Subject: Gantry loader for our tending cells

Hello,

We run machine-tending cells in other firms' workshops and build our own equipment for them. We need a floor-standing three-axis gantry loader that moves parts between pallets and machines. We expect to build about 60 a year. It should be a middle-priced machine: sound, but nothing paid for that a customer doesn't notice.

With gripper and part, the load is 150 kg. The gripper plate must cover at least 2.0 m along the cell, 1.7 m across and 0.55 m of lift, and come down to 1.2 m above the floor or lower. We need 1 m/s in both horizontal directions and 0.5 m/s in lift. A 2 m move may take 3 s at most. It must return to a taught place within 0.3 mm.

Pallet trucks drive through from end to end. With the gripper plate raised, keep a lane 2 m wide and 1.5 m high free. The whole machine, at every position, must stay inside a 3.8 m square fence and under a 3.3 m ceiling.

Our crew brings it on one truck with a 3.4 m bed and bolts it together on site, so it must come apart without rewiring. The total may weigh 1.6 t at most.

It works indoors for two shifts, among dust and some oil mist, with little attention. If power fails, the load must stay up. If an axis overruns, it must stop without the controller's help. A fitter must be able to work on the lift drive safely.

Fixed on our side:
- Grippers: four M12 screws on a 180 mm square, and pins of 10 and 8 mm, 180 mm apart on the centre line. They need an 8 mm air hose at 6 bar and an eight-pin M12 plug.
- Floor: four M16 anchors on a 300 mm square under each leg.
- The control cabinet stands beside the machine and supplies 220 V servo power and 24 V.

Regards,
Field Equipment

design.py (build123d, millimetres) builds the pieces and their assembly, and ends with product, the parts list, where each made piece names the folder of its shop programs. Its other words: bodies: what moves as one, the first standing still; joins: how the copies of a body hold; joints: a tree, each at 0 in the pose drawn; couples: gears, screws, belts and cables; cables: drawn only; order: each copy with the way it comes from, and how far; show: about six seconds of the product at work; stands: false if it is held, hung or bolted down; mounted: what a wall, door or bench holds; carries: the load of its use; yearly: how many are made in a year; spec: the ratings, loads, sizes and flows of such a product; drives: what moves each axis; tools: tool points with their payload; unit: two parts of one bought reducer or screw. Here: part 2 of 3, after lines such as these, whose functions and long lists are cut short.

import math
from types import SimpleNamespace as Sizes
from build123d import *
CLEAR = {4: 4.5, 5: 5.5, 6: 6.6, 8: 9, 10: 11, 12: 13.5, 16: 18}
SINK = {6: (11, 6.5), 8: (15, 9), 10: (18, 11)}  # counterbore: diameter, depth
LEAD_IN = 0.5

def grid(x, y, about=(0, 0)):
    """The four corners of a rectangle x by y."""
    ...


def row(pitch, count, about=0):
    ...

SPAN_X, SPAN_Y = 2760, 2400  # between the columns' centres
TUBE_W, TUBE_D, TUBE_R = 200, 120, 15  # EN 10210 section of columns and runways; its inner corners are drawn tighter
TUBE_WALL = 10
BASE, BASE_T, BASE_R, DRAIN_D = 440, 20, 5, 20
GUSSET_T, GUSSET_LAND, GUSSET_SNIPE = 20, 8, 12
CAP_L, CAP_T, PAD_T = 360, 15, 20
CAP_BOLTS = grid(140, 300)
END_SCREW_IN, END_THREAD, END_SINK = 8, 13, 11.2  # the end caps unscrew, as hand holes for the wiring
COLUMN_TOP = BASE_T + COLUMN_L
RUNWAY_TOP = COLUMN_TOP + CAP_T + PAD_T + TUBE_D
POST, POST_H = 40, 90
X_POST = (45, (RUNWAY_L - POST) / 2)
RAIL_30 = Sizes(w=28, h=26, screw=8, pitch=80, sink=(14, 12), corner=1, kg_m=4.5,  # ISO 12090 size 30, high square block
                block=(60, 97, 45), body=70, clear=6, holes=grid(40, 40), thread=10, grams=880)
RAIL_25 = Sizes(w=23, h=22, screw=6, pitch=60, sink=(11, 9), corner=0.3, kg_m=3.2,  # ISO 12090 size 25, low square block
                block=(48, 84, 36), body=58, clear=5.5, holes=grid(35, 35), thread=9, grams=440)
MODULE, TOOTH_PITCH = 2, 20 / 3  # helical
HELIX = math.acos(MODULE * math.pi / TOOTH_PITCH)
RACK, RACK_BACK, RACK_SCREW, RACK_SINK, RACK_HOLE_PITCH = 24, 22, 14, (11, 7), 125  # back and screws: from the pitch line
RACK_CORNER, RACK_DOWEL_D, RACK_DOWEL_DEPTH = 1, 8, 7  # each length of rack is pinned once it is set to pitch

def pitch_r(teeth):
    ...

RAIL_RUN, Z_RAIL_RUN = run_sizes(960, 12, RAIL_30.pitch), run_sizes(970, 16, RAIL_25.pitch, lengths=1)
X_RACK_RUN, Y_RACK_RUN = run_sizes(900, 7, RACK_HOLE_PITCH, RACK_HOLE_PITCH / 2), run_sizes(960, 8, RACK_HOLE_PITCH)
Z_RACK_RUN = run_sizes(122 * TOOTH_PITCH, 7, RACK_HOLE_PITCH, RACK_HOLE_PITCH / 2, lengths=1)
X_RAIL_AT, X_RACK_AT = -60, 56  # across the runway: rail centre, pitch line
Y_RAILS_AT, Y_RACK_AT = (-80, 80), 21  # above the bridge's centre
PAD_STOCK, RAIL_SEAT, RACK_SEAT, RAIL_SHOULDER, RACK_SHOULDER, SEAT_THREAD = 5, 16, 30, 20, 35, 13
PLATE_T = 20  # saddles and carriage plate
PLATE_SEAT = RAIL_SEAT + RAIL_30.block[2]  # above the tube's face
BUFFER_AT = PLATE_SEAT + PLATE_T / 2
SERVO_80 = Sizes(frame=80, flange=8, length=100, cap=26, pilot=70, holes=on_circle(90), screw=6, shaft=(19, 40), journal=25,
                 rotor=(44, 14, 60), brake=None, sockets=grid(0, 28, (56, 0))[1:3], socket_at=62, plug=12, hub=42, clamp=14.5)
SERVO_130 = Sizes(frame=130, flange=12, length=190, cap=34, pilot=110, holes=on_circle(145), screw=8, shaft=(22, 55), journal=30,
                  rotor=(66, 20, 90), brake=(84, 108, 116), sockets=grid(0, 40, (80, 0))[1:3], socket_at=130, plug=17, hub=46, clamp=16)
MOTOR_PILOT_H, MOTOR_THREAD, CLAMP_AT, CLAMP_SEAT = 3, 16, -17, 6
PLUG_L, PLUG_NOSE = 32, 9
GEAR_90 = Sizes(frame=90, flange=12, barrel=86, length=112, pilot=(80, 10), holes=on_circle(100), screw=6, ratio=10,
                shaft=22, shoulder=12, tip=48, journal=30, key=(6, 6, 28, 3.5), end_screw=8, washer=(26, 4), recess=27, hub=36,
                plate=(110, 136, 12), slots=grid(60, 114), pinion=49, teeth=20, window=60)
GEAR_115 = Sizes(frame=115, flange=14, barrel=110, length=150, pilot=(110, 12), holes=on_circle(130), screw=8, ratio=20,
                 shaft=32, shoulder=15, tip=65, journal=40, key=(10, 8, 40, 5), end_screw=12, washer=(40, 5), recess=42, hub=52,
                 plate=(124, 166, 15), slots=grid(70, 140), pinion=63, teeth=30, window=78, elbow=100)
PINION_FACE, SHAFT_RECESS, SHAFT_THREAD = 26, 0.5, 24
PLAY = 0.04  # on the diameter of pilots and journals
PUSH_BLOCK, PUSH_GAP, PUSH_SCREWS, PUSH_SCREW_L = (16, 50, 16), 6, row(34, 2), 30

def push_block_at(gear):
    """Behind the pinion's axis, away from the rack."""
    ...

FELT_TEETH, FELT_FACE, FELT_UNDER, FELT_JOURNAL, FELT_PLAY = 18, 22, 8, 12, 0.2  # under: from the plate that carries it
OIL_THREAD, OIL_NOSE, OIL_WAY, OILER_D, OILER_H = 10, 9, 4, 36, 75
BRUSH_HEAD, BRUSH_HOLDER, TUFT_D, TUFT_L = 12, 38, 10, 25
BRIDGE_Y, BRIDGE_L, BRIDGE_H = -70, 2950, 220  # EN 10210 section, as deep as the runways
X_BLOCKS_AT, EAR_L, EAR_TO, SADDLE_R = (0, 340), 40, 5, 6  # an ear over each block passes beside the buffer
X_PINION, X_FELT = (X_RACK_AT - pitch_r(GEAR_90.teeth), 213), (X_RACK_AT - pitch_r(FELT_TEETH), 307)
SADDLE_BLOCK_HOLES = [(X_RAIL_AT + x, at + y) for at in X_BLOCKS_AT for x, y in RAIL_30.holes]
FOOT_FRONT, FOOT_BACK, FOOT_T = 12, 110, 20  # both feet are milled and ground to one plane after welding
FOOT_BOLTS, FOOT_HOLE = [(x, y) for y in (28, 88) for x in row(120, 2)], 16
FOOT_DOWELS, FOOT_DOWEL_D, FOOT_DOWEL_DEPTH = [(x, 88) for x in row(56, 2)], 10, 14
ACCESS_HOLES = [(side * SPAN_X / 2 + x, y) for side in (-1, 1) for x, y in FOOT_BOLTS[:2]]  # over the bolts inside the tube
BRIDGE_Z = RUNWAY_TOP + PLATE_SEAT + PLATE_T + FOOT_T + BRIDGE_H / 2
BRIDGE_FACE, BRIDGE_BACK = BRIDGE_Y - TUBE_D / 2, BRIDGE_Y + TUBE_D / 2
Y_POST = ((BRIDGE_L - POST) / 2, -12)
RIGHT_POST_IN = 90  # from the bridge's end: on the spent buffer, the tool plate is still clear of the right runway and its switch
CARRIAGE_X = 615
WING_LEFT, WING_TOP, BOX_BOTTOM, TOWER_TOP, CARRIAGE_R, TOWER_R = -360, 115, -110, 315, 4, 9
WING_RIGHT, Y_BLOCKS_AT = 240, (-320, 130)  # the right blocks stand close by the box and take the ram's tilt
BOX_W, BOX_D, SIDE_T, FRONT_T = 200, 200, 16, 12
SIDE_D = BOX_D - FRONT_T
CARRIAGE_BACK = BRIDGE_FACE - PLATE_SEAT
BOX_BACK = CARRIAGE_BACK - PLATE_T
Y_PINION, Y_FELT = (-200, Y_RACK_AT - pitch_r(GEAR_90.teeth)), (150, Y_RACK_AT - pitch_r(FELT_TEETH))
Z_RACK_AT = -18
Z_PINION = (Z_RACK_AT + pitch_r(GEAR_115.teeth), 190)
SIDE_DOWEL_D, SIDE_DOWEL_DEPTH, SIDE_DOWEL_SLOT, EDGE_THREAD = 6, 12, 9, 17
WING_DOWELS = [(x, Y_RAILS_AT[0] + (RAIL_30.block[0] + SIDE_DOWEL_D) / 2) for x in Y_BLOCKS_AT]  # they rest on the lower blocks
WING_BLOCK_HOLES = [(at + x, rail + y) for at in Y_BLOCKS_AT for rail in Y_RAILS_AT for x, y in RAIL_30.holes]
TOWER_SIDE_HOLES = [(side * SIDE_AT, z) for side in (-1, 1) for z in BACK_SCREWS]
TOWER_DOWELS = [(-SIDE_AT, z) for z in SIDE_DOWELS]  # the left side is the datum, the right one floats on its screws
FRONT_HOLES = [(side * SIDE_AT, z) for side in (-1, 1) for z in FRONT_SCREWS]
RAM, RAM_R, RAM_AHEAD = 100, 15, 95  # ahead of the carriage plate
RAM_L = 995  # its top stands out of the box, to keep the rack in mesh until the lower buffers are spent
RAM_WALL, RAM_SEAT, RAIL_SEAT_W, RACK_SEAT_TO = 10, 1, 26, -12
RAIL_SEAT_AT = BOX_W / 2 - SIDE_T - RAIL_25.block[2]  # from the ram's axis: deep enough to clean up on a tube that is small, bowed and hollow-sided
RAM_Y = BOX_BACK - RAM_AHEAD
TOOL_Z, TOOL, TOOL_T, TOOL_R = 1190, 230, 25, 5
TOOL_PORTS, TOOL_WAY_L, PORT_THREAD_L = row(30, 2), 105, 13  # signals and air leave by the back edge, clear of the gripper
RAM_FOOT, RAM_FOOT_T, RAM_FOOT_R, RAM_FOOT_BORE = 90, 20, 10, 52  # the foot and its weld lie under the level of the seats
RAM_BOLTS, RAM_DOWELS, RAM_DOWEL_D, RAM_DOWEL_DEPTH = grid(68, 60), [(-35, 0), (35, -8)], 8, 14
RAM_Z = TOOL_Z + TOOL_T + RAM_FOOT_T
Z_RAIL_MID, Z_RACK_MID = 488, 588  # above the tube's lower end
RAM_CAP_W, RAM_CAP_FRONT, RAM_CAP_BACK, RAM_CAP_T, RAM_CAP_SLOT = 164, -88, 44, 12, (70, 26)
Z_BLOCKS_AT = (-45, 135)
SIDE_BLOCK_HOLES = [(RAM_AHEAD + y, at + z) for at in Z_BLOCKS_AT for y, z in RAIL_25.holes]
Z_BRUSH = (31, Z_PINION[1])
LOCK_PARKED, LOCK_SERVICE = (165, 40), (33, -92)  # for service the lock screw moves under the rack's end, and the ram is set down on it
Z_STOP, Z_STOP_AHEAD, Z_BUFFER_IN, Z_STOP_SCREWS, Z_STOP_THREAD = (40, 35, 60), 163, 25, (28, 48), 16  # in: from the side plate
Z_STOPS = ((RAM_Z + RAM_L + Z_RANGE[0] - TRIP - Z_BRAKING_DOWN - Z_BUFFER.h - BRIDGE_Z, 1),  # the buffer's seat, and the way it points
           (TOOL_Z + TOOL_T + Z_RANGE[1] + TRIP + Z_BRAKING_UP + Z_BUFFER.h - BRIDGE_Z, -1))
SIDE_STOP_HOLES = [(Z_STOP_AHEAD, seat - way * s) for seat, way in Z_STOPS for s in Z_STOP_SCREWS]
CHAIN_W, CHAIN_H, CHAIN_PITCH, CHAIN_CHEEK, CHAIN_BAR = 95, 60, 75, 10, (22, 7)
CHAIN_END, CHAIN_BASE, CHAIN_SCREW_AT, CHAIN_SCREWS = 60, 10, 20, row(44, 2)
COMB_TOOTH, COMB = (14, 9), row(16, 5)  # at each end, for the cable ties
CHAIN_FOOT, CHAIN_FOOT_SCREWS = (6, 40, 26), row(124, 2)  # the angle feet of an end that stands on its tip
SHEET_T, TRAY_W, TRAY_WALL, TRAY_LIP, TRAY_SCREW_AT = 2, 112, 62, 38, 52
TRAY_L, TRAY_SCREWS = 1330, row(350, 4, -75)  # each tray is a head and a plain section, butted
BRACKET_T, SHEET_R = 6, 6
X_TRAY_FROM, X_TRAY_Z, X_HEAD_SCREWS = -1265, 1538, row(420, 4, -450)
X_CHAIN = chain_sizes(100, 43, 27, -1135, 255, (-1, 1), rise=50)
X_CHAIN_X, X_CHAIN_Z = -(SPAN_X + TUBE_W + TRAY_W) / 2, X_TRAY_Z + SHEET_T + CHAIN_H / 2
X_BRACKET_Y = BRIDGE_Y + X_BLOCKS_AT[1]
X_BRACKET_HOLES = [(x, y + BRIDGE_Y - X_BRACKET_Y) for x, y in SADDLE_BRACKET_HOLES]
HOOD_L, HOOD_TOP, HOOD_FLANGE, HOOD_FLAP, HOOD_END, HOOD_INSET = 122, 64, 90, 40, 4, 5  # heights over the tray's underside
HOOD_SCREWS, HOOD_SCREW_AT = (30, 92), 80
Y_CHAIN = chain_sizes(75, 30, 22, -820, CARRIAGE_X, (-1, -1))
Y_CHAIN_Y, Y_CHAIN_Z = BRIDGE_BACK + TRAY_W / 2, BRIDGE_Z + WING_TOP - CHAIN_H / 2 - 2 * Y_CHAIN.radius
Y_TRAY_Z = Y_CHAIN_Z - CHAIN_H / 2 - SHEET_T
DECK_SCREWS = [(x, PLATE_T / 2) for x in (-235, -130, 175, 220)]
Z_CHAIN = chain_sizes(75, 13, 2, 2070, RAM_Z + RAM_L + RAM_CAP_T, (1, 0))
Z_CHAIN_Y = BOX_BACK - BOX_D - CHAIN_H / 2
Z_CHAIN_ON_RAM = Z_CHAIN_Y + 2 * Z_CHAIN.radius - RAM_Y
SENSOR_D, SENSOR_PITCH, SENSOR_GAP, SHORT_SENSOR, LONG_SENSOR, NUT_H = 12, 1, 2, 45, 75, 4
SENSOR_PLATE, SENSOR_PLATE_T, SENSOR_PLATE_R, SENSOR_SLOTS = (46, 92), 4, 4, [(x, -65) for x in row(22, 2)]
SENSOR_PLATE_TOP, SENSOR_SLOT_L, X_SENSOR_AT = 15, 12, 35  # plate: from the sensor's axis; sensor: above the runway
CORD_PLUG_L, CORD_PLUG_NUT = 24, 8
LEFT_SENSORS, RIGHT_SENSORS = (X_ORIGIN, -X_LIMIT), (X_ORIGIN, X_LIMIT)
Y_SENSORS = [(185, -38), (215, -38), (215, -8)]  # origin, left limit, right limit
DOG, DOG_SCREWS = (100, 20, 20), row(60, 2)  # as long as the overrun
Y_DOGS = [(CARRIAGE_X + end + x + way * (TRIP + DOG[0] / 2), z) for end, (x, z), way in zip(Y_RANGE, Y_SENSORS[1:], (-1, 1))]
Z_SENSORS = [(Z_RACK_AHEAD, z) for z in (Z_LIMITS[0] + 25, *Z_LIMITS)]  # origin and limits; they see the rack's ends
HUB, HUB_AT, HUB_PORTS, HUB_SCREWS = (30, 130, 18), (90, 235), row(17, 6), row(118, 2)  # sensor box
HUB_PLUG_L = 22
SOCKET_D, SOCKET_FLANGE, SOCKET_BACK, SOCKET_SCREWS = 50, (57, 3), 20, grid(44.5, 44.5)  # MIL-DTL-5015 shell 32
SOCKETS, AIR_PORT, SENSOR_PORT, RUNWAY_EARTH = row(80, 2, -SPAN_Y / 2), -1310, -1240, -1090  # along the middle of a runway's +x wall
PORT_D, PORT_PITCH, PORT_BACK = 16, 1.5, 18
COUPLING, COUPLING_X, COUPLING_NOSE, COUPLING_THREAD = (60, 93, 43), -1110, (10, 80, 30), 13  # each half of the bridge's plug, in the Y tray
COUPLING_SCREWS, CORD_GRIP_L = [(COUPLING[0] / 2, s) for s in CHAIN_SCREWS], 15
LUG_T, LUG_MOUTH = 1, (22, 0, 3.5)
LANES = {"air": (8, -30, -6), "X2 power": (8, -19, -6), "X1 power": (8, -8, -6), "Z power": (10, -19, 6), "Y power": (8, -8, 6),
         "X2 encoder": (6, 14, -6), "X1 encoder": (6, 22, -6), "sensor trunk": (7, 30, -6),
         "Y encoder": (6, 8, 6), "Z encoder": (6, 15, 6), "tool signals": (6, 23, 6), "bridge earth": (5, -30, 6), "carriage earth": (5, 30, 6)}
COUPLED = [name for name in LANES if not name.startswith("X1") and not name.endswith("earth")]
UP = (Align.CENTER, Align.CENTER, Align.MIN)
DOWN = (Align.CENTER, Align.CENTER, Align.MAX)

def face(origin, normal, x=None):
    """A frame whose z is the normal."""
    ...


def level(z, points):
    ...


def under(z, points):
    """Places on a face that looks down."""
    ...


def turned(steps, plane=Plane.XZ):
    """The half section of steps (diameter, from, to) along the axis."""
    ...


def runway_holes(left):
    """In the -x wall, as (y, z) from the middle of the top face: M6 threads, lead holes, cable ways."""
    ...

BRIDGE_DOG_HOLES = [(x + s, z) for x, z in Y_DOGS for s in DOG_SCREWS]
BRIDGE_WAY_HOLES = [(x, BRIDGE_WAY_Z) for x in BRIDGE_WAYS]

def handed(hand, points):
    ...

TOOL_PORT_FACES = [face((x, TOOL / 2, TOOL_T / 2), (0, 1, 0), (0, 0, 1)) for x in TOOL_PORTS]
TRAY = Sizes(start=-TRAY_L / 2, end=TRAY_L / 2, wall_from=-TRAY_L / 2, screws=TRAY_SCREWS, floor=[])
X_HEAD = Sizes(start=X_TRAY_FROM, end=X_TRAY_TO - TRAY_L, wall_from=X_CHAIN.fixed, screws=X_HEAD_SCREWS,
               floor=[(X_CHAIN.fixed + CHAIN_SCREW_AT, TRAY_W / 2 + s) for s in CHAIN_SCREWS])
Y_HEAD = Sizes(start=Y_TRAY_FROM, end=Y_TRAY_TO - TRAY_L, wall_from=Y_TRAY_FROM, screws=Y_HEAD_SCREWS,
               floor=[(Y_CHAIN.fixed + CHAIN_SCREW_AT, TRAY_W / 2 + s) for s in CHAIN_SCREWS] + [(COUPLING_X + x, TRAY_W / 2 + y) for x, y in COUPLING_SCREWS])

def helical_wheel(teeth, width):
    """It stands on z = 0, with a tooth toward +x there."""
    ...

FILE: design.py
def make_pinion(gear):
    """It stands on its toothed end, with a tooth and the keyway toward +x."""
    teeth, (key_w, key_h, _, key_depth) = helical_wheel(gear.teeth, PINION_FACE), gear.key
    with BuildPart() as pinion:
        add(teeth)
        with Locations((0, 0, PINION_FACE)):
            Cylinder(gear.hub / 2, gear.pinion - PINION_FACE, align=UP)
        with under(0, [(0, 0)]):
            CounterBoreHole(gear.shaft / 2, gear.recess / 2, pinion_recess(gear))
        with Locations((0, 0, pinion_recess(gear))):  # DIN 6885 keyway
            Box(gear.shaft / 2 + key_h - key_depth + 0.3, key_w, gear.pinion, align=(Align.MIN, Align.CENTER, Align.MIN), mode=Mode.SUBTRACT)
    return pinion.part


def pinion_recess(gear):
    """The washer's seat stands just proud of the shaft's end, so that the screw clamps the pinion to the shoulder."""
    return gear.pinion - (gear.tip - gear.shoulder) - SHAFT_RECESS


def key_seat(gear):
    """On the floor of the shaft's keyway; x runs along the shaft."""
    return face((gear.shaft / 2 - gear.key[3], 0, -(gear.tip + gear.shoulder) / 2), (1, 0, 0), (0, 0, 1))


def make_key(gear):
    with BuildPart() as key:
        with BuildSketch():
            SlotOverall(gear.key[2], gear.key[0])
        extrude(amount=gear.key[1])
    return key.part


# ================================================================ bought: oiling
def make_felt_pinion():
    teeth = helical_wheel(FELT_TEETH, FELT_FACE)
    with BuildPart() as pinion:
        add(teeth)
        Hole((FELT_JOURNAL + FELT_PLAY) / 2)
    return pinion.part


def make_felt_axle():
    """Its collar bears on the plate at z = 0; the oil comes down its middle and out into the felt."""
    collar, head = FELT_PLAY - FELT_UNDER, -FELT_UNDER - FELT_FACE - FELT_PLAY
    with BuildPart() as axle:
        revolve(turned([(18, head - 3, head), (FELT_JOURNAL, head, collar), (18, collar, 0), (OIL_THREAD, 0, OIL_NOSE)]), Axis.Z)
        with Locations((0, 0, OIL_NOSE)):
            Hole(OIL_WAY / 2, OIL_NOSE + FELT_UNDER + FELT_FACE / 2 + OIL_WAY)
        with Locations(face((0, 0, -FELT_UNDER - FELT_FACE / 2), (1, 0, 0))):
            Hole(OIL_WAY / 4)
        with BuildSketch(Plane.XY.offset(head - 3)):
            RegularPolygon(6 / 2, 6, major_radius=False)
        extrude(amount=6, mode=Mode.SUBTRACT)
    return axle.part


def make_brush_holder():
    with BuildPart() as holder:
        with BuildSketch():
            RegularPolygon(19 / 2, 6, major_radius=False)
        extrude(amount=BRUSH_HEAD)
        revolve(turned([(13, -BRUSH_HOLDER, -PORT_THREAD_L), (PORT_D, -PORT_THREAD_L, 0)]), Axis.Z)
        with Locations((0, 0, BRUSH_HEAD)):
            Hole(OIL_THREAD / 2, BRUSH_HEAD)
            Hole(OIL_WAY / 2)
        with under(-BRUSH_HOLDER, [(0, 0)]):
            Hole(TUFT_D / 2, TUFT_D)
    return holder.part


def make_brush_tuft():
    with BuildPart() as tuft:
        Cylinder(TUFT_D / 2, TUFT_L, align=DOWN)
    return tuft.part


def make_oiler():
    with BuildPart() as oiler:
        with BuildSketch():
            RegularPolygon(17 / 2, 6, major_radius=False)
        extrude(amount=8)
        revolve(turned([(OIL_THREAD, -OIL_NOSE, 8), (OILER_D - 2, 8, OILER_H - 20), (OILER_D, OILER_H - 20, OILER_H)]), Axis.Z)
        fillet(oiler.edges().filter_by(GeomType.CIRCLE).sort_by(Axis.Z)[-1], 4)
        with under(-OIL_NOSE, [(0, 0)]):
            Hole(OIL_WAY / 2, OIL_NOSE)
    return oiler.part


# ================================================================ bought: servos and reducers
def servo_steps(servo):
    """The rotor from the front bearing back, as (diameter, from, to, room round it on the diameter)."""
    d, front, back = servo.rotor
    encoder = servo.length - servo.cap + 4
    brake = [(20, back, servo.brake[1], PLAY), (*servo.brake, 2), (20, servo.brake[2], encoder, 1)] if servo.brake else [(15, back, encoder, PLAY)]
    return [(servo.journal, -MOTOR_PILOT_H, front, PLAY), (d, front, back, 1), *brake, (36, encoder, encoder + 12, 4)]


def with_end_float(steps):
    """The same steps, each shoulder 0.1 short of the housing's."""
    ends = [a[2] + math.copysign(0.1, b[0] - a[0]) for a, b in zip(steps, steps[1:])]
    return [(s[0], a, b) for s, a, b in zip(steps, [steps[0][1], *ends], [*ends, steps[-1][2] - 0.1])]


def room_for(steps):
    return [(d + room, a, b) for d, a, b, room in steps]


def make_servo_case(servo):
    """The flange's face lies at z = 0, the sockets toward +x."""
    flute = 2 * servo.screw + 2
    with BuildPart() as case:
        with BuildSketch():
            RectangleRounded(servo.frame, servo.frame, 6)
        extrude(amount=servo.flange)
        with BuildSketch(Plane.XY.offset(servo.flange)):  # stator housing, ribbed, fluted at the corners for the key
            Rectangle(servo.frame - 2, servo.frame - 2)
            with Locations(*[(x + math.copysign(flute / 2, x), y + math.copysign(flute / 2, y)) for x, y in servo.holes]):
                RectangleRounded(2 * flute, 2 * flute, flute / 2 - 1, mode=Mode.SUBTRACT)
            with PolarLocations(servo.frame / 2 - 1, 3, 90, 270):
                with GridLocations(0, servo.frame / 10, 1, 5):
                    Rectangle(3, servo.frame / 25, mode=Mode.SUBTRACT)
        extrude(amount=servo.length - servo.cap - servo.flange)
        with BuildSketch(Plane.XY.offset(servo.length - servo.cap)):  # encoder cover
            RegularPolygon(servo.frame / 2 - 3, 8, major_radius=False, rotation=22.5)
        extrude(amount=servo.cap)
        chamfer(case.edges().group_by(Axis.Z)[-1], 2)
        Cylinder((servo.pilot - PLAY) / 2, MOTOR_PILOT_H, align=DOWN)
        with level(servo.socket_at, [(x - 6, y) for x, y in servo.sockets]):
            Box(servo.plug + 20, servo.plug + 8, 20, align=UP)
        with level(servo.socket_at, servo.sockets):
            Cylinder(servo.plug / 2, PLUG_NOSE + 2, align=UP, mode=Mode.SUBTRACT)
        with level(servo.socket_at + 4, [(x + 3, y) for x, y in servo.sockets]):
            Box(1.5, 1.5, PLUG_NOSE, align=UP)  # the key of the socket
        with Locations(*servo.holes):
            Hole(CLEAR[servo.screw] / 2, servo.flange)
        revolve(turned(room_for(servo_steps(servo))), Axis.Z, mode=Mode.SUBTRACT)
    return case.part


def make_servo_rotor(servo):
    with BuildPart() as rotor:
        revolve(turned([(servo.shaft[0], -servo.shaft[1], -MOTOR_PILOT_H), *with_end_float(servo_steps(servo))]), Axis.Z)
        chamfer(rotor.edges().filter_by(GeomType.CIRCLE).sort_by(Axis.Z)[0], LEAD_IN)
    return rotor.part


def make_motor_plug(servo):
    with BuildPart() as plug:
        revolve(turned([(servo.plug + 1, -PLUG_L, -24), (servo.plug + 4, -24, -10), (servo.plug + 6, -10, 0), (servo.plug, 0, PLUG_NOSE)]), Axis.Z)
        with Locations((3, 0, 3)):
            Box(1.8, 1.8, PLUG_NOSE, align=UP, mode=Mode.SUBTRACT)
    return plug.part


def motor_seat(gear):
    """The motor's flange, in the reducer's frame."""
    return face((-gear.length, 0, gear.elbow), (-1, 0, 0), (0, 0, 1)) if gear is GEAR_115 else face((0, 0, gear.length), (0, 0, 1), (1, 0, 0))


def input_steps(gear, servo):
    """From the inner end out to the motor's flange: the sun or bevel pinion, journal, and clamp hub."""
    hub = -servo.shaft[1] - 6
    inner = [(30, hub, -110, PLAY), (38, -110, -128, 4)] if gear is GEAR_115 else [(25, hub, -54, PLAY), (7, -54, -78, 1)]
    return [(servo.hub, -8, hub, 8), *inner][::-1]


def output_steps(gear):
    """From the shaft's shoulder inward: journal, planet carrier, and the bevel wheel."""
    if gear is GEAR_115:
        return [(gear.journal, -gear.shoulder, 24, PLAY), (84, 24, 60, 2), (30, 60, 68, 1), (76, 68, 80, 8)]
    return [(gear.journal, -gear.shoulder, 22, PLAY), (63, 22, 58, 1)]


def make_reducer_housing(gear, servo):
    """The output flange's face lies at z = 0, and the shaft points to -z."""
    seat, adapter = motor_seat(gear), max(gear.frame, servo.frame)
    with BuildPart() as housing:
        with BuildSketch():
            RectangleRounded(gear.frame, gear.frame, 6)
        extrude(amount=gear.flange)
        revolve(turned([(gear.pilot[0] - PLAY, -gear.pilot[1], 0), (gear.barrel - 4, 0, 22), (gear.barrel, 22, 50),
                        (gear.barrel - 2, 50, gear.length if gear is GEAR_115 else gear.length - 30)]), Axis.Z)
        with BuildSketch(seat):
            RectangleRounded(adapter, adapter, 8)
        extrude(amount=-30)
        with Locations(seat):
            if gear is GEAR_115:
                Cylinder(90 / 2, gear.length, align=DOWN)
            Hole(servo.pilot / 2, MOTOR_PILOT_H + 1)
            Hole((servo.hub + 8) / 2, 10)
            with Locations(*servo.holes):
                Hole(servo.screw / 2, MOTOR_THREAD)
            with Locations(face((servo.clamp, 0, CLAMP_AT), (0, 1, 0))):  # the way to the clamp screw
                Cylinder(12 / 2, adapter, align=UP, mode=Mode.SUBTRACT)
        if gear is GEAR_115:
            with Locations((0, 0, 78)):  # bevel chamber
                Cylinder(84 / 2, 46, align=UP, mode=Mode.SUBTRACT)
        revolve(turned(room_for(output_steps(gear))), Axis.Z, mode=Mode.SUBTRACT)
        bore = turned([(d, b, a) for d, a, b in room_for(input_steps(gear, servo))], Plane(seat.origin, seat.x_dir, -seat.y_dir))
        revolve(bore, Axis(seat.origin, seat.z_dir), mode=Mode.SUBTRACT)
        with Locations(*gear.holes):
            Hole(gear.screw / 2, gear.flange)
    return housing.part


def make_reducer_output(gear):
    _, carrier_from, carrier_to, _ = output_steps(gear)[1]
    ring = output_steps(gear)[1][0]
    sun = ring / 9 + 0.4
    with BuildPart() as shaft:
        revolve(turned([(gear.shaft, -gear.tip, -gear.shoulder), *with_end_float(output_steps(gear))]), Axis.Z)
        chamfer(shaft.edges().filter_by(GeomType.CIRCLE).sort_by(Axis.Z)[0], LEAD_IN)
        with BuildSketch(Plane.XY.offset(carrier_from + 10)):  # three planets between the carrier's cheeks; teeth left plain
            Circle(ring)
            with PolarLocations((ring + sun) / 4, 3):
                Circle((ring - sun) / 4 - 0.2, mode=Mode.SUBTRACT)
        extrude(amount=carrier_to - carrier_from - 18, mode=Mode.SUBTRACT)
        if gear is GEAR_90:
            with Locations((0, 0, carrier_to)):
                Hole(sun / 2, 10)
        with BuildSketch(key_seat(gear)):
            SlotOverall(gear.key[2], gear.key[0])
        extrude(amount=gear.key[1], mode=Mode.SUBTRACT)
        with under(-gear.tip, [(0, 0)]):
            Hole(gear.end_screw / 2, SHAFT_THREAD)
    return shaft.part


def make_reducer_input(gear, servo):
    """In the motor's frame: a slit hub that one screw draws shut on the motor's shaft."""
    with BuildPart() as hub:
        revolve(turned(with_end_float([(d, b, a) for d, a, b, _ in input_steps(gear, servo)])), Axis.Z)
        Hole(servo.shaft[0] / 2, servo.shaft[1] + 1)
        Box(servo.hub, 1.5, 28, align=(Align.MIN, Align.CENTER, Align.MAX), mode=Mode.SUBTRACT)
        with Locations((0, 0, -28)):
            Box(servo.hub, 2 * servo.hub, 1.5, align=(Align.MIN, Align.CENTER, Align.MIN), mode=Mode.SUBTRACT)
        with Locations(face((servo.clamp, 0, CLAMP_AT), (0, 1, 0))):
            Hole(5 / 2)
            Cylinder(CLEAR[5] / 2, servo.hub, align=UP, mode=Mode.SUBTRACT)
            with Locations((0, 0, CLAMP_SEAT)):
                Cylinder(9.2 / 2, servo.hub, align=UP, mode=Mode.SUBTRACT)
    return hub.part


# ================================================================ bought: chains, sensors, fittings
def chain_pins(chain):
    """The bend's centre lies at (0, radius); the fixed run lies along y = 0."""
    pins, arc, slope = [], math.pi * chain.radius, chain.rise / (chain.bend - chain.moving - CHAIN_END)
    for k in range(chain.links + 1):
        s = chain.fixed + CHAIN_END - chain.bend + k * CHAIN_PITCH
        a, back = min(max(s, 0), arc) / chain.radius, max(s - arc, 0)
        pins.append(Vector(min(s, 0) + chain.radius * math.sin(a) - back, chain.radius * (1 - math.cos(a)) + slope * back))
    return pins


def chain_end(chain, moving):
    """x of an end's tip, y of its run, the way to its base, and whether that has threaded inserts."""
    base = chain.bases[moving]
    return (chain.moving if moving else chain.fixed) - chain.bend, (2 * chain.radius + chain.rise) * moving, -base if moving else base, base < 0


def make_drag_chain(chain, moving):
    """The chain's fixed or its moving part; the links of each are one solid."""
    pins, inner = chain_pins(chain), CHAIN_W / 2 - CHAIN_CHEEK
    joint = pins[chain.resting]
    pins = pins[chain.resting:] if moving else pins[:chain.resting + 2]
    links = [Location((a + b) / 2, math.degrees(math.atan2((b - a).Y, (b - a).X))) for a, b in zip(pins, pins[1:])]
    tip, run, way, inserts = chain_end(chain, moving)
    comb = (tip if way else tip + CHAIN_END / 2, run + (way or -1) * (CHAIN_H - CHAIN_BASE) / 2)
    with BuildSketch() as lap:  # the outer lap of a link, cut back round the next one's eye
        with Locations((-CHAIN_PITCH / 2, 0)):
            Circle(CHAIN_H / 2 - 1)
            Rectangle(CHAIN_PITCH - 16, CHAIN_H - 14, align=(Align.MIN, Align.CENTER))
            Circle(9, mode=Mode.SUBTRACT)
            Circle(6)
        with Locations((CHAIN_PITCH / 2, 0)):
            Circle(CHAIN_H / 2 + 4, mode=Mode.SUBTRACT)
    with BuildPart() as part:
        with BuildSketch(Plane.XY.offset(inner)):
            with Locations(*links):
                Rectangle(CHAIN_PITCH - 30, CHAIN_H)
            with Locations(*pins):
                Circle(CHAIN_H / 2 - 0.5)
            with Locations((tip + CHAIN_END / 2, run)):
                Rectangle(CHAIN_END, CHAIN_H)
        extrude(amount=CHAIN_CHEEK - 2.5)
        with BuildSketch(Plane.XY.offset(CHAIN_W / 2 - 2.5)):
            with Locations(*links):
                add(lap.sketch)
        extrude(amount=2.5)
        if not way:
            with Locations((tip, run, CHAIN_W / 2 - 2.5)):
                Box(*CHAIN_FOOT, align=(Align.MIN, Align.CENTER, Align.MIN))
        mirror(about=Plane.XY)
        with BuildSketch():  # cross bars, and the end's base
            with Locations(*links):
                with GridLocations(0, CHAIN_H - CHAIN_BAR[1], 1, 2):
                    Rectangle(*CHAIN_BAR)
            with Locations(comb):
                Rectangle(tip + 44 - comb[0], CHAIN_BASE, align=(Align.MIN, Align.CENTER))
        extrude(amount=inner, both=True)
        with Locations(*[(*comb, z) for z in COMB]):
            Box(COMB_TOOTH[0], CHAIN_BASE, COMB_TOOTH[1], align=(Align.MAX, Align.CENTER, Align.CENTER))
        with BuildSketch():  # dividers between power and signals
            with Locations(*links[::2]):
                Rectangle(12, CHAIN_H - 2 * CHAIN_BAR[1])
        extrude(amount=1.5, both=True)
        with Locations(joint):
            Box(2 * CHAIN_PITCH, CHAIN_H + 8, CHAIN_W, align=(Align.MAX if moving else Align.MIN, Align.CENTER, Align.CENTER), mode=Mode.SUBTRACT)
        with Locations(*chain_holes(chain, moving)):
            Hole((6 if inserts else CLEAR[6]) / 2, CHAIN_BASE)
    return part.part


def chain_holes(chain, moving):
    """On the face that an end is screwed down by, pointing out of it."""
    tip, run, way, _ = chain_end(chain, moving)
    if way:
        return [face((tip + CHAIN_SCREW_AT, run + way * CHAIN_H / 2, s), (0, way, 0)) for s in CHAIN_SCREWS]
    return [face((tip, run, s), (-1, 0, 0)) for s in CHAIN_FOOT_SCREWS]


def make_buffer(size):
    with BuildPart() as buffer:
        Cylinder(size.d / 2, size.h, align=UP)
        fillet(buffer.edges().filter_by(GeomType.CIRCLE).sort_by(Axis.Z)[-1], size.d / 10)
        Cylinder(size.stud / 2, size.stud_l, align=DOWN)
    return buffer.part


def make_sensor(length):
    """The sensing face lies at z = 0, the lead leaves at +z."""
    with BuildPart() as sensor:
        Cylinder(SENSOR_D / 2, length, align=UP)
        chamfer(sensor.edges().filter_by(GeomType.CIRCLE), LEAD_IN)
    return sensor.part


def make_cord_plug():
    """The sensor's end lies at z = 0."""
    with BuildPart() as plug:
        revolve(turned([(15, -CORD_PLUG_NUT, 4), (12, 4, CORD_PLUG_L - 8), (8, CORD_PLUG_L - 8, CORD_PLUG_L)]), Axis.Z)
        Cylinder(SENSOR_D / 2, CORD_PLUG_NUT, align=DOWN, mode=Mode.SUBTRACT)
    return plug.part


def make_coupling_half(way):
    """The bridge's socket (1) or its plug (-1). They meet at x = 0, over the tray's floor at z = 0."""
    length, w, h = COUPLING
    with BuildPart() as half:
        with Locations((way * length / 2, 0, CHAIN_H / 2)):
            Box(*COUPLING)
        fillet(half.edges().filter_by(Axis.X), 5)
        for d, across, up in (LANES[name] for name in COUPLED):  # cord grips
            with Locations(face((way * length, across, CHAIN_H / 2 - up), (way, 0, 0))):
                Hole((d + PLAY) / 2, CORD_GRIP_L)
        with Locations((COUPLING_NOSE[0] / 2, 0, CHAIN_H / 2)):
            Box(*COUPLING_NOSE, mode=Mode.SUBTRACT if way > 0 else Mode.ADD)
        if way > 0:
            with Locations(*[(0, side * (w + 3) / 2, CHAIN_H / 2) for side in (-1, 1)]):  # locking levers
                Box(length - 20, 3, 14)
            with Locations((length / 2, 0, 0)):  # foot
                Box(length - 20, w - 20, (CHAIN_H - h) / 2, align=UP)
            with under(0, COUPLING_SCREWS):
                Hole(6 / 2, COUPLING_THREAD)
    return half.part


def make_sensor_box():
    with BuildPart() as box:
        Box(*HUB, align=UP)
        fillet(box.edges().filter_by(Axis.Z), 4)
        with level(HUB[2], [(0, y) for y in HUB_PORTS]):
            Hole(8 / 2, 9)
        with level(HUB[2], [(0, y) for y in HUB_SCREWS]):
            Hole(CLEAR[4] / 2)
    return box.part


def make_sensor_plug():
    with BuildPart() as plug:
        revolve(turned([(8, -7, 0), (10, 0, 9), (8.5, 9, HUB_PLUG_L)]), Axis.Z)
    return plug.part


def make_base_socket():
    side, t = SOCKET_FLANGE
    with BuildPart() as socket:
        with BuildSketch():
            RectangleRounded(side, side, 5)
        extrude(amount=t)
        revolve(turned([(SOCKET_D - 1, -SOCKET_BACK, 0), (50.8, 0, 24)]), Axis.Z)
        with Locations((0, 0, 24)):
            Hole(SOCKET_D / 2 - 3, 16)
            with Locations((0, SOCKET_D / 2 - 3)):
                Box(3, 4, 16, align=DOWN)  # key
        with level(t, SOCKET_SCREWS):
            Hole(CLEAR[4] / 2)
    return socket.part


def make_port(bore, passage=0):
    """An M16 x 1.5 bulkhead fitting: a push-in air coupling, or an M12 socket."""
    with BuildPart() as port:
        with BuildSketch():
            RegularPolygon(19 / 2, 6, major_radius=False, rotation=30)
        extrude(amount=5)
        revolve(turned([(13, -PORT_BACK, -10), (PORT_D, -10, 0), (15, 0, 14)]), Axis.Z)
        with Locations((0, 0, 14)):
            Hole(bore / 2, 11)
            if passage:
                Hole(passage / 2)
    return port.part


def make_grommet(hole, bore):
    """It lines a tube's wall, whose outer face lies at z = 0."""
    with BuildPart() as grommet:
        revolve(turned([(hole + 2, -TUBE_WALL - 2, -TUBE_WALL), (hole, -TUBE_WALL, 0), (hole + 6, 0, 2)]), Axis.Z)
        with Locations((0, 0, 2 if bore else -4 * TUBE_WALL)):
            Hole((bore or hole - 4) / 2, 4 * TUBE_WALL)
    return grommet.part


def make_cap_grommet():
    """It lines the slot in the ram's cap, whose underside lies at z = 0."""
    length, w = RAM_CAP_SLOT
    with BuildPart() as grommet:
        for more, z, height in ((4, -2, 2), (0, 0, RAM_CAP_T), (4, RAM_CAP_T, 2)):
            with BuildSketch(Plane.XY.offset(z)):
                SlotOverall(length + more, w + more)
                SlotOverall(length - 6, w - 6, mode=Mode.SUBTRACT)
            extrude(amount=height)
    return grommet.part


def make_earth_lug():
    """The lead leaves along +x."""
    with BuildPart() as lug:
        with BuildSketch():
            Circle(12 / 2)
            Rectangle(14, 5, align=(Align.MIN, Align.CENTER))
            Circle(6.4 / 2, mode=Mode.SUBTRACT)
        extrude(amount=LUG_T)
        with Locations(face(LUG_MOUTH, (1, 0, 0))):
            Cylinder(6.6 / 2, 12, align=DOWN)
    return lug.part


# ================================================================ bought: fasteners
def make_cap_screw(d, length):
    head, key = {4: (7, 3), 5: (8.5, 4), 6: (10, 5), 8: (13, 6), 10: (16, 8), 12: (18, 10), 16: (24, 14)}[d]
    with BuildPart() as screw:
        revolve(turned([(d, -length, 0), (head, 0, d)]), Axis.Z)
        rims = screw.edges().filter_by(GeomType.CIRCLE).sort_by(Axis.Z)
        chamfer([rims[0], rims[-1]], min(0.09 * d, 0.6))
        with BuildSketch(Plane.XY.offset(d)):
            RegularPolygon(key / 2, 6, major_radius=False)
        extrude(amount=-0.55 * d, mode=Mode.SUBTRACT)
    return screw.part


def make_button_screw(length):
    with BuildPart() as screw:
        with BuildSketch(Plane.XZ):
            with BuildLine():
                Polyline((2.1, 3.3), (0, 3.3), (0, -length), (2.4, -length), (3, 0.6 - length), (3, 0), (5.25, 0), (5.25, 0.5))
                RadiusArc((5.25, 0.5), (2.1, 3.3), -5.5)
            make_face()
        revolve(axis=Axis.Z)
        with BuildSketch(Plane.XY.offset(3.3)):
            RegularPolygon(2, 6, major_radius=False)
        extrude(amount=-2.1, mode=Mode.SUBTRACT)
    return screw.part


def make_countersunk_screw(length):
    cone = (END_SINK - 5) / 2
    with BuildPart() as screw:
        with BuildSketch(Plane.XZ):
            Polygon((0, 0), (0, -length), (2, -length), (2.5, 0.5 - length), (2.5, -cone), (END_SINK / 2, 0), align=None)
        revolve(axis=Axis.Z)
        with BuildSketch():
            RegularPolygon(3 / 2, 6, major_radius=False)
        extrude(amount=-2.5, mode=Mode.SUBTRACT)
    return screw.part


def make_hexagon(d, flats, height, shank=0):
    """A nut, or with a shank a bolt."""
    with BuildPart() as hexagon:
        with BuildSketch():
            RegularPolygon(flats / 2, 6, major_radius=False)
        extrude(amount=height)
        if shank:
            Cylinder(d / 2, shank, align=DOWN)
        else:
            Hole(d / 2)
    return hexagon.part


def make_washer(bore, d, t):
    with BuildPart() as washer:
        Cylinder(d / 2, t, align=UP)
        Hole(bore / 2)
    return washer.part


def make_dowel(d, length):
    with BuildPart() as dowel:
        Cylinder(d / 2, length, align=UP)
        chamfer(dowel.edges().filter_by(GeomType.CIRCLE), d / 10)
    return dowel.part


# ================================================================ where each copy sits, in the order of assembly
PLACES, BODIES, JOINS, ORDER = {}, {"frame": []}, [], []
WASHER_M8, WASHER_M12, WASHER_M16, TOOTHED_WASHER = (8.4, 16, 1.6), (13, 24, 2.5), (17, 30, 3), (6.4, 11, 0.7)


def at(origin, normal=(0, 0, 1), x=None):
    return face(origin, normal, x).location


def way_of(place, way=(0, 0, 1)):
    return [round(v, 6) + 0.0 for v in (place * Pos(way)).position - place.position]


def above(frame, z, points):
    return [frame * Pos(x, y, z) for x, y in points]


def below(frame, z, points):
    return [frame * Pos(x, y, z) * Rot(180, 0, 0) for x, y in points]


def copy_of(piece, body, place):
    PLACES.setdefault(piece, []).append(place)
    BODIES.setdefault(body, []).append(name := f"{piece}-{len(PLACES[piece])}")
    return name


def fit(steps, piece, body, places, way=(0, 0, 1), travel=80, **joins):
    """Puts copies in, each along a way of its own frame; weld=..., press=... name the copies that they are joined to."""
    names, by_way = [], {}
    for place in places:
        names.append(copy_of(piece, body, place))
        by_way.setdefault(tuple(way_of(place, way)), []).append(names[-1])
    steps.extend({"put": put, "from": list(way), "travel": travel} for way, put in by_way.items())
    JOINS.extend([name, other, kind] for kind, others in joins.items() for other in others for name in names)
    return names


def set_in(steps, name, group, **way):
    steps.extend([{"group": name, "steps": group}, {"put": ["@" + name], **way}])


def weld_pads(steps, piece, body, line, run, tube):
    return fit(steps, piece, body, [line * Pos(0, y) for y in run.middles], weld=tube)


# ---- columns and runways; welds are MAG, and the pads are stitched along both edges; the beads are left out
# Each beam is stress-relieved and pressed straight to 1 mm before its pads are machined; its posts are welded on after that.
for k, (x, y) in enumerate(grid(SPAN_X, SPAN_Y), 1):
    foot, weldment = Pos(x, y), []
    base = fit(weldment, "Base plate", "frame", [foot])
    column = fit(weldment, "Column", "frame", [foot * Pos(0, 0, BASE_T)], weld=base)
    cap = fit(weldment, "Cap plate", "frame", [foot * Pos(0, 0, COLUMN_TOP)], weld=column)
    for name, z, up, plate in (("Foot gusset", BASE_T, 1, base), ("Head gusset", COLUMN_TOP, -1, cap)):
        seat = at((-up * GUSSET_T / 2, TUBE_D / 2, z), (up, 0, 0), (0, 1, 0))
        fit(weldment, name, "frame", [foot * Rot(0, 0, a) * seat for a in (0, 180)], (1, 0, 0), 150, weld=column + plate)
    set_in(ORDER, f"column {k}", weldment, **{"from": [0, 0, 1], "travel": 100})

RUNWAYS, X_RACK_PADS = [Pos(side * SPAN_X / 2, 0, RUNWAY_TOP) for side in (-1, 1)], []
for piece, top in zip(("Left runway", "Right runway"), RUNWAYS):
    weldment, columns = [], [top * Pos(0, y, -TUBE_D - PAD_T) for y in row(SPAN_Y, 2)]
    tube = fit(weldment, piece, "frame", [top])
    fit(weldment, "Runway pad", "frame", columns, (0, 0, -1), weld=tube)
    X_RACK_PADS.append(weld_pads(weldment, "X rack pad", "frame", top * Pos(X_RACK_AT, 0), X_RACK_RUN, tube))
    weld_pads(weldment, "X rail pad", "frame", top * Pos(X_RAIL_AT, 0), RAIL_RUN, tube)
    posts = [top * Pos(X_POST[0], end * X_POST[1]) * Rot(0, 0, 90 + 90 * end) for end in (-1, 1)]
    fit(weldment, "Stop post", "frame", posts, weld=tube)
    set_in(ORDER, piece.lower(), weldment, **{"from": [0, 0, 1], "travel": 100})
    bolts = [p for pad in columns for p in below(pad, -CAP_T, CAP_BOLTS)]
    fit(ORDER, "Runway washer", "frame", bolts, travel=320)
    fit(ORDER, "Runway bolt", "frame", [p * Pos(0, 0, WASHER_M16[2]) for p in bolts], travel=320)
    fit(ORDER, "X buffer", "frame", [p * at((0, POST / 2, BUFFER_AT), (0, 1, 0)) for p in posts], travel=30)


def lay_rail(steps, axis, body, seat, rail, run):
    bar, holes = fit(steps, f"{axis} rail", body, [seat]), [(0, y) for y in run.holes]
    fit(steps, "Z rail screw" if axis == "Z" else "Rail screw", body, above(seat, rail.h - rail.sink[1], holes))
    if axis == "X":
        fit(steps, "Rail cap", body, above(seat, rail.h, holes), travel=10, press=bar)


def lay_rack(steps, axis, body, seat, run, pads):
    fit(steps, f"{axis} rack", body, [seat])
    fit(steps, "Rack screw", body, above(seat, RACK - RACK_SINK[1], [(RACK_SCREW, y) for y in run.holes]))
    for y, pad in zip(run.dowels, pads):
        fit(steps, "Rack dowel", body, [seat * Pos(RACK_SCREW, y, -RACK_DOWEL_DEPTH)], press=[pad])


def slide_on(steps, axis, body, seat, pair):
    """Two blocks with their grease nipples outward, each from its own end of the rail."""
    for y, end in zip(sorted(pair), (-1, 1)):
        fit(steps, f"{axis} guide block", body, [seat * Pos(0, y) * Rot(0, 0, 90 - 90 * end)], (0, 1, 0), RAIL_RUN.length / 2 - end * y + 70)


def in_mesh(place, rack, teeth):
    """The turn about z that sets a wheel into the rack's teeth; place: of its toothed end, with x toward the rack."""
    mesh = (rack.inverse() * place).position
    return Rot(0, 0, math.degrees((mesh.Z * math.tan(HELIX) - mesh.Y) % TOOTH_PITCH / pitch_r(teeth)))


FELTS = {}


def mount_felt(steps, axis, body, seat, rack):
    """seat: on the plate's face over the rack, x toward the rack."""
    wheel = seat * Pos(0, 0, -FELT_UNDER - FELT_FACE)
    parts = [copy_of("Felt axle", body, seat), copy_of("Felt pinion", f"{axis} felt", wheel * in_mesh(wheel, rack, FELT_TEETH))]
    steps.append({"put": parts, "from": way_of(seat, (0, 0, -1)), "travel": 30})
    FELTS[axis] = Sizes(body=body, seat=seat, pinion=parts[1])


# ---- guides, racks and saddles
X_RACKS = [top * Pos(X_RACK_AT, 0, RACK_SEAT) for top in RUNWAYS]
SADDLES = [top * Pos(0, BRIDGE_Y, PLATE_SEAT) for top in RUNWAYS]
for axis, top, rack, pads, saddle in zip(("X1", "X2"), RUNWAYS, X_RACKS, X_RACK_PADS, SADDLES):
    seat, bench = top * Pos(X_RAIL_AT, 0, RAIL_SEAT), []
    lay_rail(ORDER, "X", "frame", seat, RAIL_30, RAIL_RUN)
    lay_rack(ORDER, "X", "frame", rack, X_RACK_RUN, pads)
    slide_on(ORDER, "X", "bridge", seat, [BRIDGE_Y + y for y in X_BLOCKS_AT])
    plate = fit(bench, "Saddle", "bridge", [saddle])
    if axis == "X1":
        fit(bench, "Bridge dowel", "bridge", above(saddle, PLATE_T - FOOT_DOWEL_DEPTH, FOOT_DOWELS), press=plate)
    mount_felt(bench, axis, "bridge", saddle * Pos(*X_FELT), rack)
    set_in(ORDER, f"{axis} saddle", bench, path=[[-4.5, 0, 0], [0, 0, 80]])
    fit(ORDER, "Block screw", "bridge", above(saddle, PLATE_T - SINK[8][1], SADDLE_BLOCK_HOLES))

# ---- bridge
BRIDGE = Pos(0, BRIDGE_Y, BRIDGE_Z)
Y_TRACK = at((0, BRIDGE_FACE, BRIDGE_Z), (0, -1, 0), (0, 0, 1))  # on the front face: x up, y to the left
weldment = []
tube = fit(weldment, "Bridge", "bridge", [BRIDGE])
fit(weldment, "Bridge foot", "bridge", [saddle * Pos(0, 0, PLATE_T) for saddle in SADDLES], (0, 0, -1), weld=tube)
pads = weld_pads(weldment, "Y rack pad", "bridge", Y_TRACK * Pos(Y_RACK_AT, 0), Y_RACK_RUN, tube)
weld_pads(weldment, "Y rail pad", "bridge", Y_TRACK * Pos(Y_RAILS_AT[0], 0), RAIL_RUN, tube)
posts = [Y_TRACK * Pos(Y_POST[1], end * Y_POST[0] + inward) * Rot(0, 0, 90 + 90 * end) for end, inward in ((-1, RIGHT_POST_IN), (1, 0))]
fit(weldment, "Bridge stop post", "bridge", posts, weld=tube)
set_in(ORDER, "bridge", weldment, **{"from": [0, 0, 1], "travel": 100})

for piece, holes, over in (("Long bridge bolt", FOOT_BOLTS[:2], TUBE_WALL), ("Bridge bolt", FOOT_BOLTS[2:], 0)):
    bolts = [p for saddle in SADDLES for p in above(saddle, PLATE_T + FOOT_T + over, holes)]
    fit(ORDER, "Bridge washer", "bridge", bolts, travel=280)
    fit(ORDER, piece, "bridge", [p * Pos(0, 0, WASHER_M12[2]) for p in bolts], travel=280)
fit(ORDER, "Access plug", "bridge", above(BRIDGE, BRIDGE_H / 2, ACCESS_HOLES))
fit(ORDER, "Y buffer", "bridge", [p * at((0, POST / 2, BUFFER_AT), (0, 1, 0)) for p in posts], travel=30)
Y_RACK = Y_TRACK * Pos(Y_RACK_AT, 0, RACK_SEAT)
lay_rack(ORDER, "Y", "bridge", Y_RACK, Y_RACK_RUN, pads)
for z in Y_RAILS_AT:
    lay_rail(ORDER, "Y", "bridge", Y_TRACK * Pos(z, 0, RAIL_SEAT), RAIL_30, RAIL_RUN)
    slide_on(ORDER, "Y", "carriage", Y_TRACK * Pos(z, 0, RAIL_SEAT), [-CARRIAGE_X - x for x in Y_BLOCKS_AT])
BRIDGE_FRONT = at((0, BRIDGE_FACE, BRIDGE_Z), (0, -1, 0), (1, 0, 0))
fit(ORDER, "Sensor dog", "bridge", above(BRIDGE_FRONT, 0, Y_DOGS))
fit(ORDER, "Dog screw", "bridge", above(BRIDGE_FRONT, DOG[2] - SINK[6][1], BRIDGE_DOG_HOLES))

DRIVES = {}


def mount_drive(steps, axis, body, seat, rack, gear=GEAR_90, servo=SERVO_80, turn=0):
    """Builds one drive on its plate and sets it into mesh. seat: under the plate, x toward the rack; turn: of the motor on its flange."""
    z, unit, wheel, rotor = "Z " if gear is GEAR_115 else "", [], f"{axis} pinion", f"{axis} rotor"
    flange = seat * Pos(0, 0, gear.plate[2])
    motor = flange * motor_seat(gear).location
    end = -gear.shoulder - gear.pinion
    shaft = flange * in_mesh(flange * Pos(0, 0, end), rack, gear.teeth)
    name = lambda piece: (z + piece) if z else piece[0].upper() + piece[1:]
    fit(unit, name("drive plate"), body, [seat])
    reducer = [copy_of(name("reducer housing"), body, flange), copy_of(name("reducer output"), wheel, shaft), copy_of(name("reducer input"), rotor, motor)]
    unit.append({"put": reducer, "from": way_of(seat), "travel": 90})
    fit(unit, name("reducer screw, thread lock"), body, below(seat, SINK[gear.screw][1], gear.holes))
    fit(unit, name("pinion key"), wheel, [shaft * key_seat(gear).location], travel=20)
    pinion = fit(unit, name("pinion"), wheel, [shaft * Pos(0, 0, end)], (0, 0, -1))
    washer = below(shaft, end + pinion_recess(gear), [(0, 0)])
    fit(unit, name("pinion washer"), wheel, washer)
    fit(unit, name("pinion screw, thread lock"), wheel, [washer[0] * Pos(0, 0, gear.washer[1])])
    case = motor * Rot(0, 0, turn)
    servo_parts = [copy_of(name("servo case"), body, case), copy_of(name("servo rotor"), rotor, motor)]
    unit.append({"put": servo_parts, "from": way_of(motor), "travel": 80})
    fit(unit, name("motor screw"), body, above(case, servo.flange, servo.holes), travel=servo.length + 30)
    fit(unit, "Hub screw", rotor, [motor * at((servo.clamp, CLAMP_SEAT, CLAMP_AT), (0, 1, 0))], travel=100)
    JOINS.append([servo_parts[1], reducer[2], "clamp"])
    block = seat * Pos(-push_block_at(gear), 0)
    fit(steps, "Push block", body, [block])
    fit(steps, "Push block screw", body, above(block, PUSH_BLOCK[2], [(0, v) for v in PUSH_SCREWS]))
    set_in(steps, f"{axis} drive", unit, path=[[4.5 * v for v in way_of(seat, (-1, 0, 0))], [100 * v for v in way_of(seat)]])
    fit(steps, "Push nut", body, [block * at((-PUSH_BLOCK[0] / 2, 0, PUSH_BLOCK[2] / 2), (-1, 0, 0))], travel=20)
    fit(steps, "Push screw", body, [seat * at((-gear.plate[0] / 2 - PUSH_SCREW_L, 0, PUSH_BLOCK[2] / 2), (-1, 0, 0))], travel=35)
    fit(steps, "Drive washer", body, above(flange, 0, gear.slots))
    fit(steps, "Drive screw", body, above(flange, WASHER_M8[2], gear.slots))
    plugs = above(case, servo.socket_at, servo.sockets)
    fit(steps, name("motor plug"), body, plugs, (0, 0, -1), 14)
    DRIVES[axis] = Sizes(body=body, flange=flange, motor=motor, gear=gear, pinion=pinion[0], reducer=reducer, servo=servo_parts,
                         plugs=[(p * Pos(0, 0, -PLUG_L)).position for p in plugs])


for axis, saddle, rack in zip(("X1", "X2"), SADDLES, X_RACKS):
    mount_drive(ORDER, axis, "bridge", saddle * Pos(*X_PINION, PLATE_T), rack, turn=180)

# ---- ram and carriage, built on the bench
RAM_AT = Pos(CARRIAGE_X, RAM_Y, RAM_Z)
CARRIAGE = at((CARRIAGE_X, CARRIAGE_BACK, BRIDGE_Z), (0, -1, 0), (1, 0, 0))
SIDES = [at((CARRIAGE_X - hand * (BOX_W / 2 - SIDE_T), BOX_BACK, BRIDGE_Z), (-hand, 0, 0), (0, -hand, 0)) for hand in (1, -1)]
FRONT = CARRIAGE * Pos(0, 0, PLATE_T + SIDE_D)
Z_RACK = RAM_AT * at((Z_RACK_AT, RAM / 2 - RAM_SEAT, Z_RACK_MID), (0, 1, 0), (-1, 0, 0))
TOOL_FACE = Pos(CARRIAGE_X, RAM_Y, TOOL_Z)
box, carriage = [], []
tube = fit(box, "Ram", "ram", [RAM_AT])
ram_foot = fit(box, "Ram foot", "ram", [RAM_AT * Pos(0, 0, -RAM_FOOT_T)], (0, 0, -1), weld=tube)
fit(box, "Ram cap", "ram", [RAM_AT * Pos(0, 0, RAM_L)], weld=tube)
lay_rack(box, "Z", "ram", Z_RACK, Z_RACK_RUN, tube)
for hand, piece, side in zip((1, -1), ("Left side plate", "Right side plate"), SIDES):
    seat = RAM_AT * at((-hand * RAIL_SEAT_AT, 0, Z_RAIL_MID), (-hand, 0, 0), (0, -hand, 0))
    lay_rail(box, "Z", "ram", seat, RAIL_25, Z_RAIL_RUN)
    for z, up in zip(Z_BLOCKS_AT[::-1], (1, -1)):  # each grease nipple points to an open end of the box
        block = seat * Pos(0, BRIDGE_Z + z - RAM_Z - Z_RAIL_MID) * Rot(0, 0, 90 - 90 * up)
        fit(box, "Z guide block", "carriage", [block], (0, -up, 0), BRIDGE_Z + z - TOOL_Z + 60)
    cheek = []
    plate = fit(cheek, piece, "carriage", [side])
    if hand > 0:
        fit(cheek, "Side dowel", "carriage", below(CARRIAGE, PLATE_T + SIDE_DOWEL_DEPTH, TOWER_DOWELS), press=plate)
    stops = [side * at((hand * Z_STOP_AHEAD, z, -Z_BUFFER_IN), (0, way, 0), (0, 0, 1)) for z, way in Z_STOPS]
    fit(cheek, "Z stop", "carriage", stops, (-1, 0, 0))
    fit(cheek, "Z stop screw, thread lock", "carriage", above(side, SIDE_T - SINK[8][1], handed(hand, SIDE_STOP_HOLES)))
    fit(cheek, "Z buffer", "carriage", stops, travel=30)
    set_in(box, piece.lower(), cheek, **{"from": way_of(side), "travel": 80})
    fit(box, "Z block screw", "carriage", above(side, SIDE_T - SINK[6][1], handed(hand, SIDE_BLOCK_HOLES)))
fit(box, "Tool dowel", "ram", below(TOOL_FACE, TOOL_T + RAM_DOWEL_DEPTH, RAM_DOWELS), press=ram_foot)
fit(box, "Tool plate", "ram", [TOOL_FACE], (0, 0, -1))
fit(box, "Tool plate screw", "ram", below(TOOL_FACE, SINK[10][1], RAM_BOLTS))
TOOL_PORT_PLACES = [TOOL_FACE * port.location for port in TOOL_PORT_FACES]
fit(box, "Signal socket", "ram", TOOL_PORT_PLACES[:1])
fit(box, "Air coupling", "ram", TOOL_PORT_PLACES[1:])
plate = fit(carriage, "Carriage plate", "carriage", [CARRIAGE])
fit(carriage, "Carriage dowel", "carriage", below(CARRIAGE, SIDE_DOWEL_DEPTH, WING_DOWELS), press=plate)
mount_felt(carriage, "Y", "carriage", CARRIAGE * Pos(*Y_FELT) * Rot(0, 0, 90), Y_RACK)
set_in(carriage, "ram and box", box, **{"from": [0, -1, 0], "travel": 100})
fit(carriage, "Side screw", "carriage", below(CARRIAGE, SINK[6][1], TOWER_SIDE_HOLES))
fit(carriage, "Front plate", "carriage", [FRONT])
fit(carriage, "Front screw", "carriage", above(FRONT, FRONT_T - SINK[6][1], FRONT_HOLES))
mount_drive(carriage, "Z", "carriage", CARRIAGE * at((*Z_PINION, 0), (0, 0, -1), (-1, 0, 0)), Z_RACK, GEAR_115, SERVO_130)
set_in(ORDER, "carriage", carriage, **{"from": [0, -1, 0], "travel": 300})
fit(ORDER, "Block screw", "carriage", above(CARRIAGE, PLATE_T - SINK[8][1], WING_BLOCK_HOLES))
mount_drive(ORDER, "Y", "carriage", CARRIAGE * Pos(*Y_PINION, PLATE_T) * Rot(0, 0, 90), Y_RACK)
fit(ORDER, "Lock screw", "carriage", above(SIDES[1], SIDE_T, handed(-1, [LOCK_PARKED])), travel=BOX_W + 10)

# ---- oiling
BRUSH = SIDES[1] * Pos(-Z_BRUSH[0], Z_BRUSH[1], SIDE_T)
brush = [copy_of("Brush holder", "carriage", BRUSH), copy_of("Brush tuft", "carriage", BRUSH * Pos(0, 0, TUFT_D - BRUSH_HOLDER))]
ORDER.append({"put": brush, "from": way_of(BRUSH), "travel": 70})
fit(ORDER, "Oil cartridge", "carriage", [BRUSH * Pos(0, 0, BRUSH_HEAD)], travel=30)
for felt in FELTS.values():
    fit(ORDER, "Oil cartridge", felt.body, [felt.seat * Pos(0, 0, PLATE_T)], travel=30)

# ---- sensors and sockets
X_SENSOR_PLACES = []
for top, sensors, left in zip(RUNWAYS, (LEFT_SENSORS, RIGHT_SENSORS), (True, False)):
    plates = [top * at((-TUBE_W / 2, y, X_SENSOR_AT), (-1, 0, 0), (0, -1, 0)) for y in sensors]
    tips = [p * Pos(0, 0, SENSOR_GAP - (TUBE_W - RAIL_30.block[0]) / 2 - X_RAIL_AT) for p in plates]
    X_SENSOR_PLACES += tips
    for plate, tip in zip(plates, tips):
        unit = []
        fit(unit, "Sensor plate", "frame", [plate])
        fit(unit, "X sensor", "frame", [tip])
        fit(unit, "Sensor nut", "frame", [plate * Rot(180, 0, 0), plate * Pos(0, 0, SENSOR_PLATE_T)], travel=50)
        set_in(ORDER, f"X sensor {len(PLACES['X sensor'])}", unit, **{"from": [-1, 0, 0], "travel": 60})
        fit(ORDER, "Sheet screw, thread lock", "frame", above(plate, SENSOR_PLATE_T, SENSOR_SLOTS))
        fit(ORDER, "X sensor plug", "frame", [tip * Pos(0, 0, SHORT_SENSOR)], travel=20)
    for piece, holes in zip(("Lead grommet", "Cable grommet"), runway_holes(left)[1:]):
        fit(ORDER, piece, "frame", [top * at((-TUBE_W / 2, y, z), (-1, 0, 0)) for y, z in holes])
fit(ORDER, "Cable grommet", "bridge", [BRIDGE * at((x, TUBE_D / 2, z), (0, 1, 0)) for x, z in BRIDGE_WAY_HOLES], travel=30)
Y_SENSOR_PLACES = above(CARRIAGE, DOG[2] + SENSOR_GAP - PLATE_SEAT, Y_SENSORS)
Z_SENSOR_PLACES = above(SIDES[0], RACK_BACK - Z_RACK_AT + SENSOR_GAP - (BOX_W / 2 - SIDE_T), Z_SENSORS)
fit(ORDER, "Carriage sensor", "carriage", Y_SENSOR_PLACES + Z_SENSOR_PLACES, travel=60)
fit(ORDER, "Sensor nut", "carriage", above(CARRIAGE, PLATE_T, Y_SENSORS) + above(SIDES[0], SIDE_T, Z_SENSORS), travel=30)
SENSOR_BOX = SIDES[1] * Pos(-HUB_AT[0], HUB_AT[1], SIDE_T)
fit(ORDER, "Sensor box", "carriage", [SENSOR_BOX])
fit(ORDER, "Sensor box screw", "carriage", above(SENSOR_BOX, HUB[2], [(0, y) for y in HUB_SCREWS]))
fit(ORDER, "Sensor plug", "carriage", above(SENSOR_BOX, HUB[2], [(0, y) for y in HUB_PORTS]), travel=20)


def on_runway(side, y):
    return at((side * SPAN_X / 2 + TUBE_W / 2, y, RUNWAY_TOP - TUBE_D / 2), (1, 0, 0), (0, 1, 0))


for piece, y in zip(("Power socket", "Feedback socket"), SOCKETS):
    fit(ORDER, piece, "frame", [on_runway(-1, y)])
    fit(ORDER, "Socket screw", "frame", above(on_runway(-1, y), SOCKET_FLANGE[1], SOCKET_SCREWS))
fit(ORDER, "Air coupling", "frame", [on_runway(-1, AIR_PORT)])
fit(ORDER, "Signal socket", "frame", [on_runway(1, SENSOR_PORT)])


# ---- trays and chains
def hang_tray(axis, body, wall, head):
    for piece, place, size in ((f"{axis} tray head", wall, head), ("Tray section", wall * Pos(head.end + TRAY_L / 2, 0), TRAY)):
        fit(ORDER, piece, body, [place], (0, 1, 0), 8)
        fit(ORDER, "Sheet screw, thread lock", body, [place * at((x, SHEET_T, TRAY_SCREW_AT), (0, 1, 0)) for x in size.screws], travel=30)


def lay_chain(axis, place, bodies, **way):
    ORDER.append({"put": [copy_of(f"{axis} chain, {part} part", body, place) for part, body in zip(("fixed", "moving"), bodies)], **way})


def chain_screws(place, chain, moving, body, through=0):
    """Through the sheet into the end's inserts, or through the end's base or feet into what carries it."""
    _, _, way, inserts = chain_end(chain, moving)
    seat = Pos(0, 0, through) if inserts else Pos(0, 0, -CHAIN_BASE if way else -CHAIN_FOOT[0]) * Rot(180, 0, 0)
    fit(ORDER, "Sheet screw, thread lock" if inserts else "Chain screw", body, [place * hole.location * seat for hole in chain_holes(chain, moving)], travel=25)


X_TRAY_AT = at((-(SPAN_X + TUBE_W) / 2, 0, X_TRAY_Z), (0, 0, 1), (0, 1, 0))
X_CHAIN_AT = at((X_CHAIN_X, X_CHAIN.bend, X_CHAIN_Z), (1, 0, 0), (0, 1, 0))
Y_CHAIN_AT = at((Y_CHAIN.bend, Y_CHAIN_Y, Y_CHAIN_Z), (0, -1, 0), (1, 0, 0))
Z_CHAIN_AT = at((CARRIAGE_X, Z_CHAIN_Y, Z_CHAIN.bend), (-1, 0, 0), (0, 0, 1))
X_BRACKET_AT = SADDLES[0] * Pos(0, X_BRACKET_Y - BRIDGE_Y, PLATE_T)
DECK = Pos(CARRIAGE_X, BOX_BACK, BRIDGE_Z + WING_TOP)
COUPLING_AT = Pos(COUPLING_X, Y_CHAIN_Y, Y_TRAY_Z + SHEET_T)
HOOD = X_TRAY_AT * Pos(X_CHAIN.fixed - HOOD_L, 0)
hang_tray("X", "frame", X_TRAY_AT, X_HEAD)
fit(ORDER, "X chain bracket", "bridge", [X_BRACKET_AT])
fit(ORDER, "Bracket screw", "bridge", above(X_BRACKET_AT, BRACKET_T, X_BRACKET_HOLES))
lay_chain("X", X_CHAIN_AT, ("frame", "bridge"), path=[[0, 2700, 0]])
chain_screws(X_CHAIN_AT, X_CHAIN, 0, "frame", SHEET_T)
chain_screws(X_CHAIN_AT, X_CHAIN, 1, "bridge")
fit(ORDER, "Cable hood", "frame", [HOOD])
fit(ORDER, "Sheet screw, thread lock", "frame", [HOOD * at((x, SHEET_T, HOOD_SCREW_AT), (0, 1, 0)) for x in HOOD_SCREWS], travel=30)
hang_tray("Y", "bridge", Pos(0, BRIDGE_BACK, Y_TRAY_Z), Y_HEAD)
ORDER.append({"put": [copy_of(piece, "bridge", COUPLING_AT) for piece in ("Bridge socket", "Bridge plug")], "from": [0, 0, 1], "travel": 80})
fit(ORDER, "Sheet screw, thread lock", "bridge", below(COUPLING_AT, -SHEET_T, COUPLING_SCREWS), travel=25)
lay_chain("Y", Y_CHAIN_AT, ("bridge", "carriage"), path=[[0, 0, TRAY_LIP], [0, 400, 0]])
chain_screws(Y_CHAIN_AT, Y_CHAIN, 0, "bridge", SHEET_T)
fit(ORDER, "Chain deck", "carriage", [DECK], (0, 1, 0), 400)
fit(ORDER, "Bracket screw", "carriage", above(DECK, BRACKET_T, DECK_SCREWS))
chain_screws(Y_CHAIN_AT, Y_CHAIN, 1, "carriage", BRACKET_T)
fit(ORDER, "Cap grommet", "ram", [RAM_AT * Pos(0, Z_CHAIN_ON_RAM, RAM_L)], travel=30)
lay_chain("Z", Z_CHAIN_AT, ("carriage", "ram"), path=[[0, 0, 200]])
chain_screws(Z_CHAIN_AT, Z_CHAIN, 0, "carriage")
chain_screws(Z_CHAIN_AT, Z_CHAIN, 1, "ram")
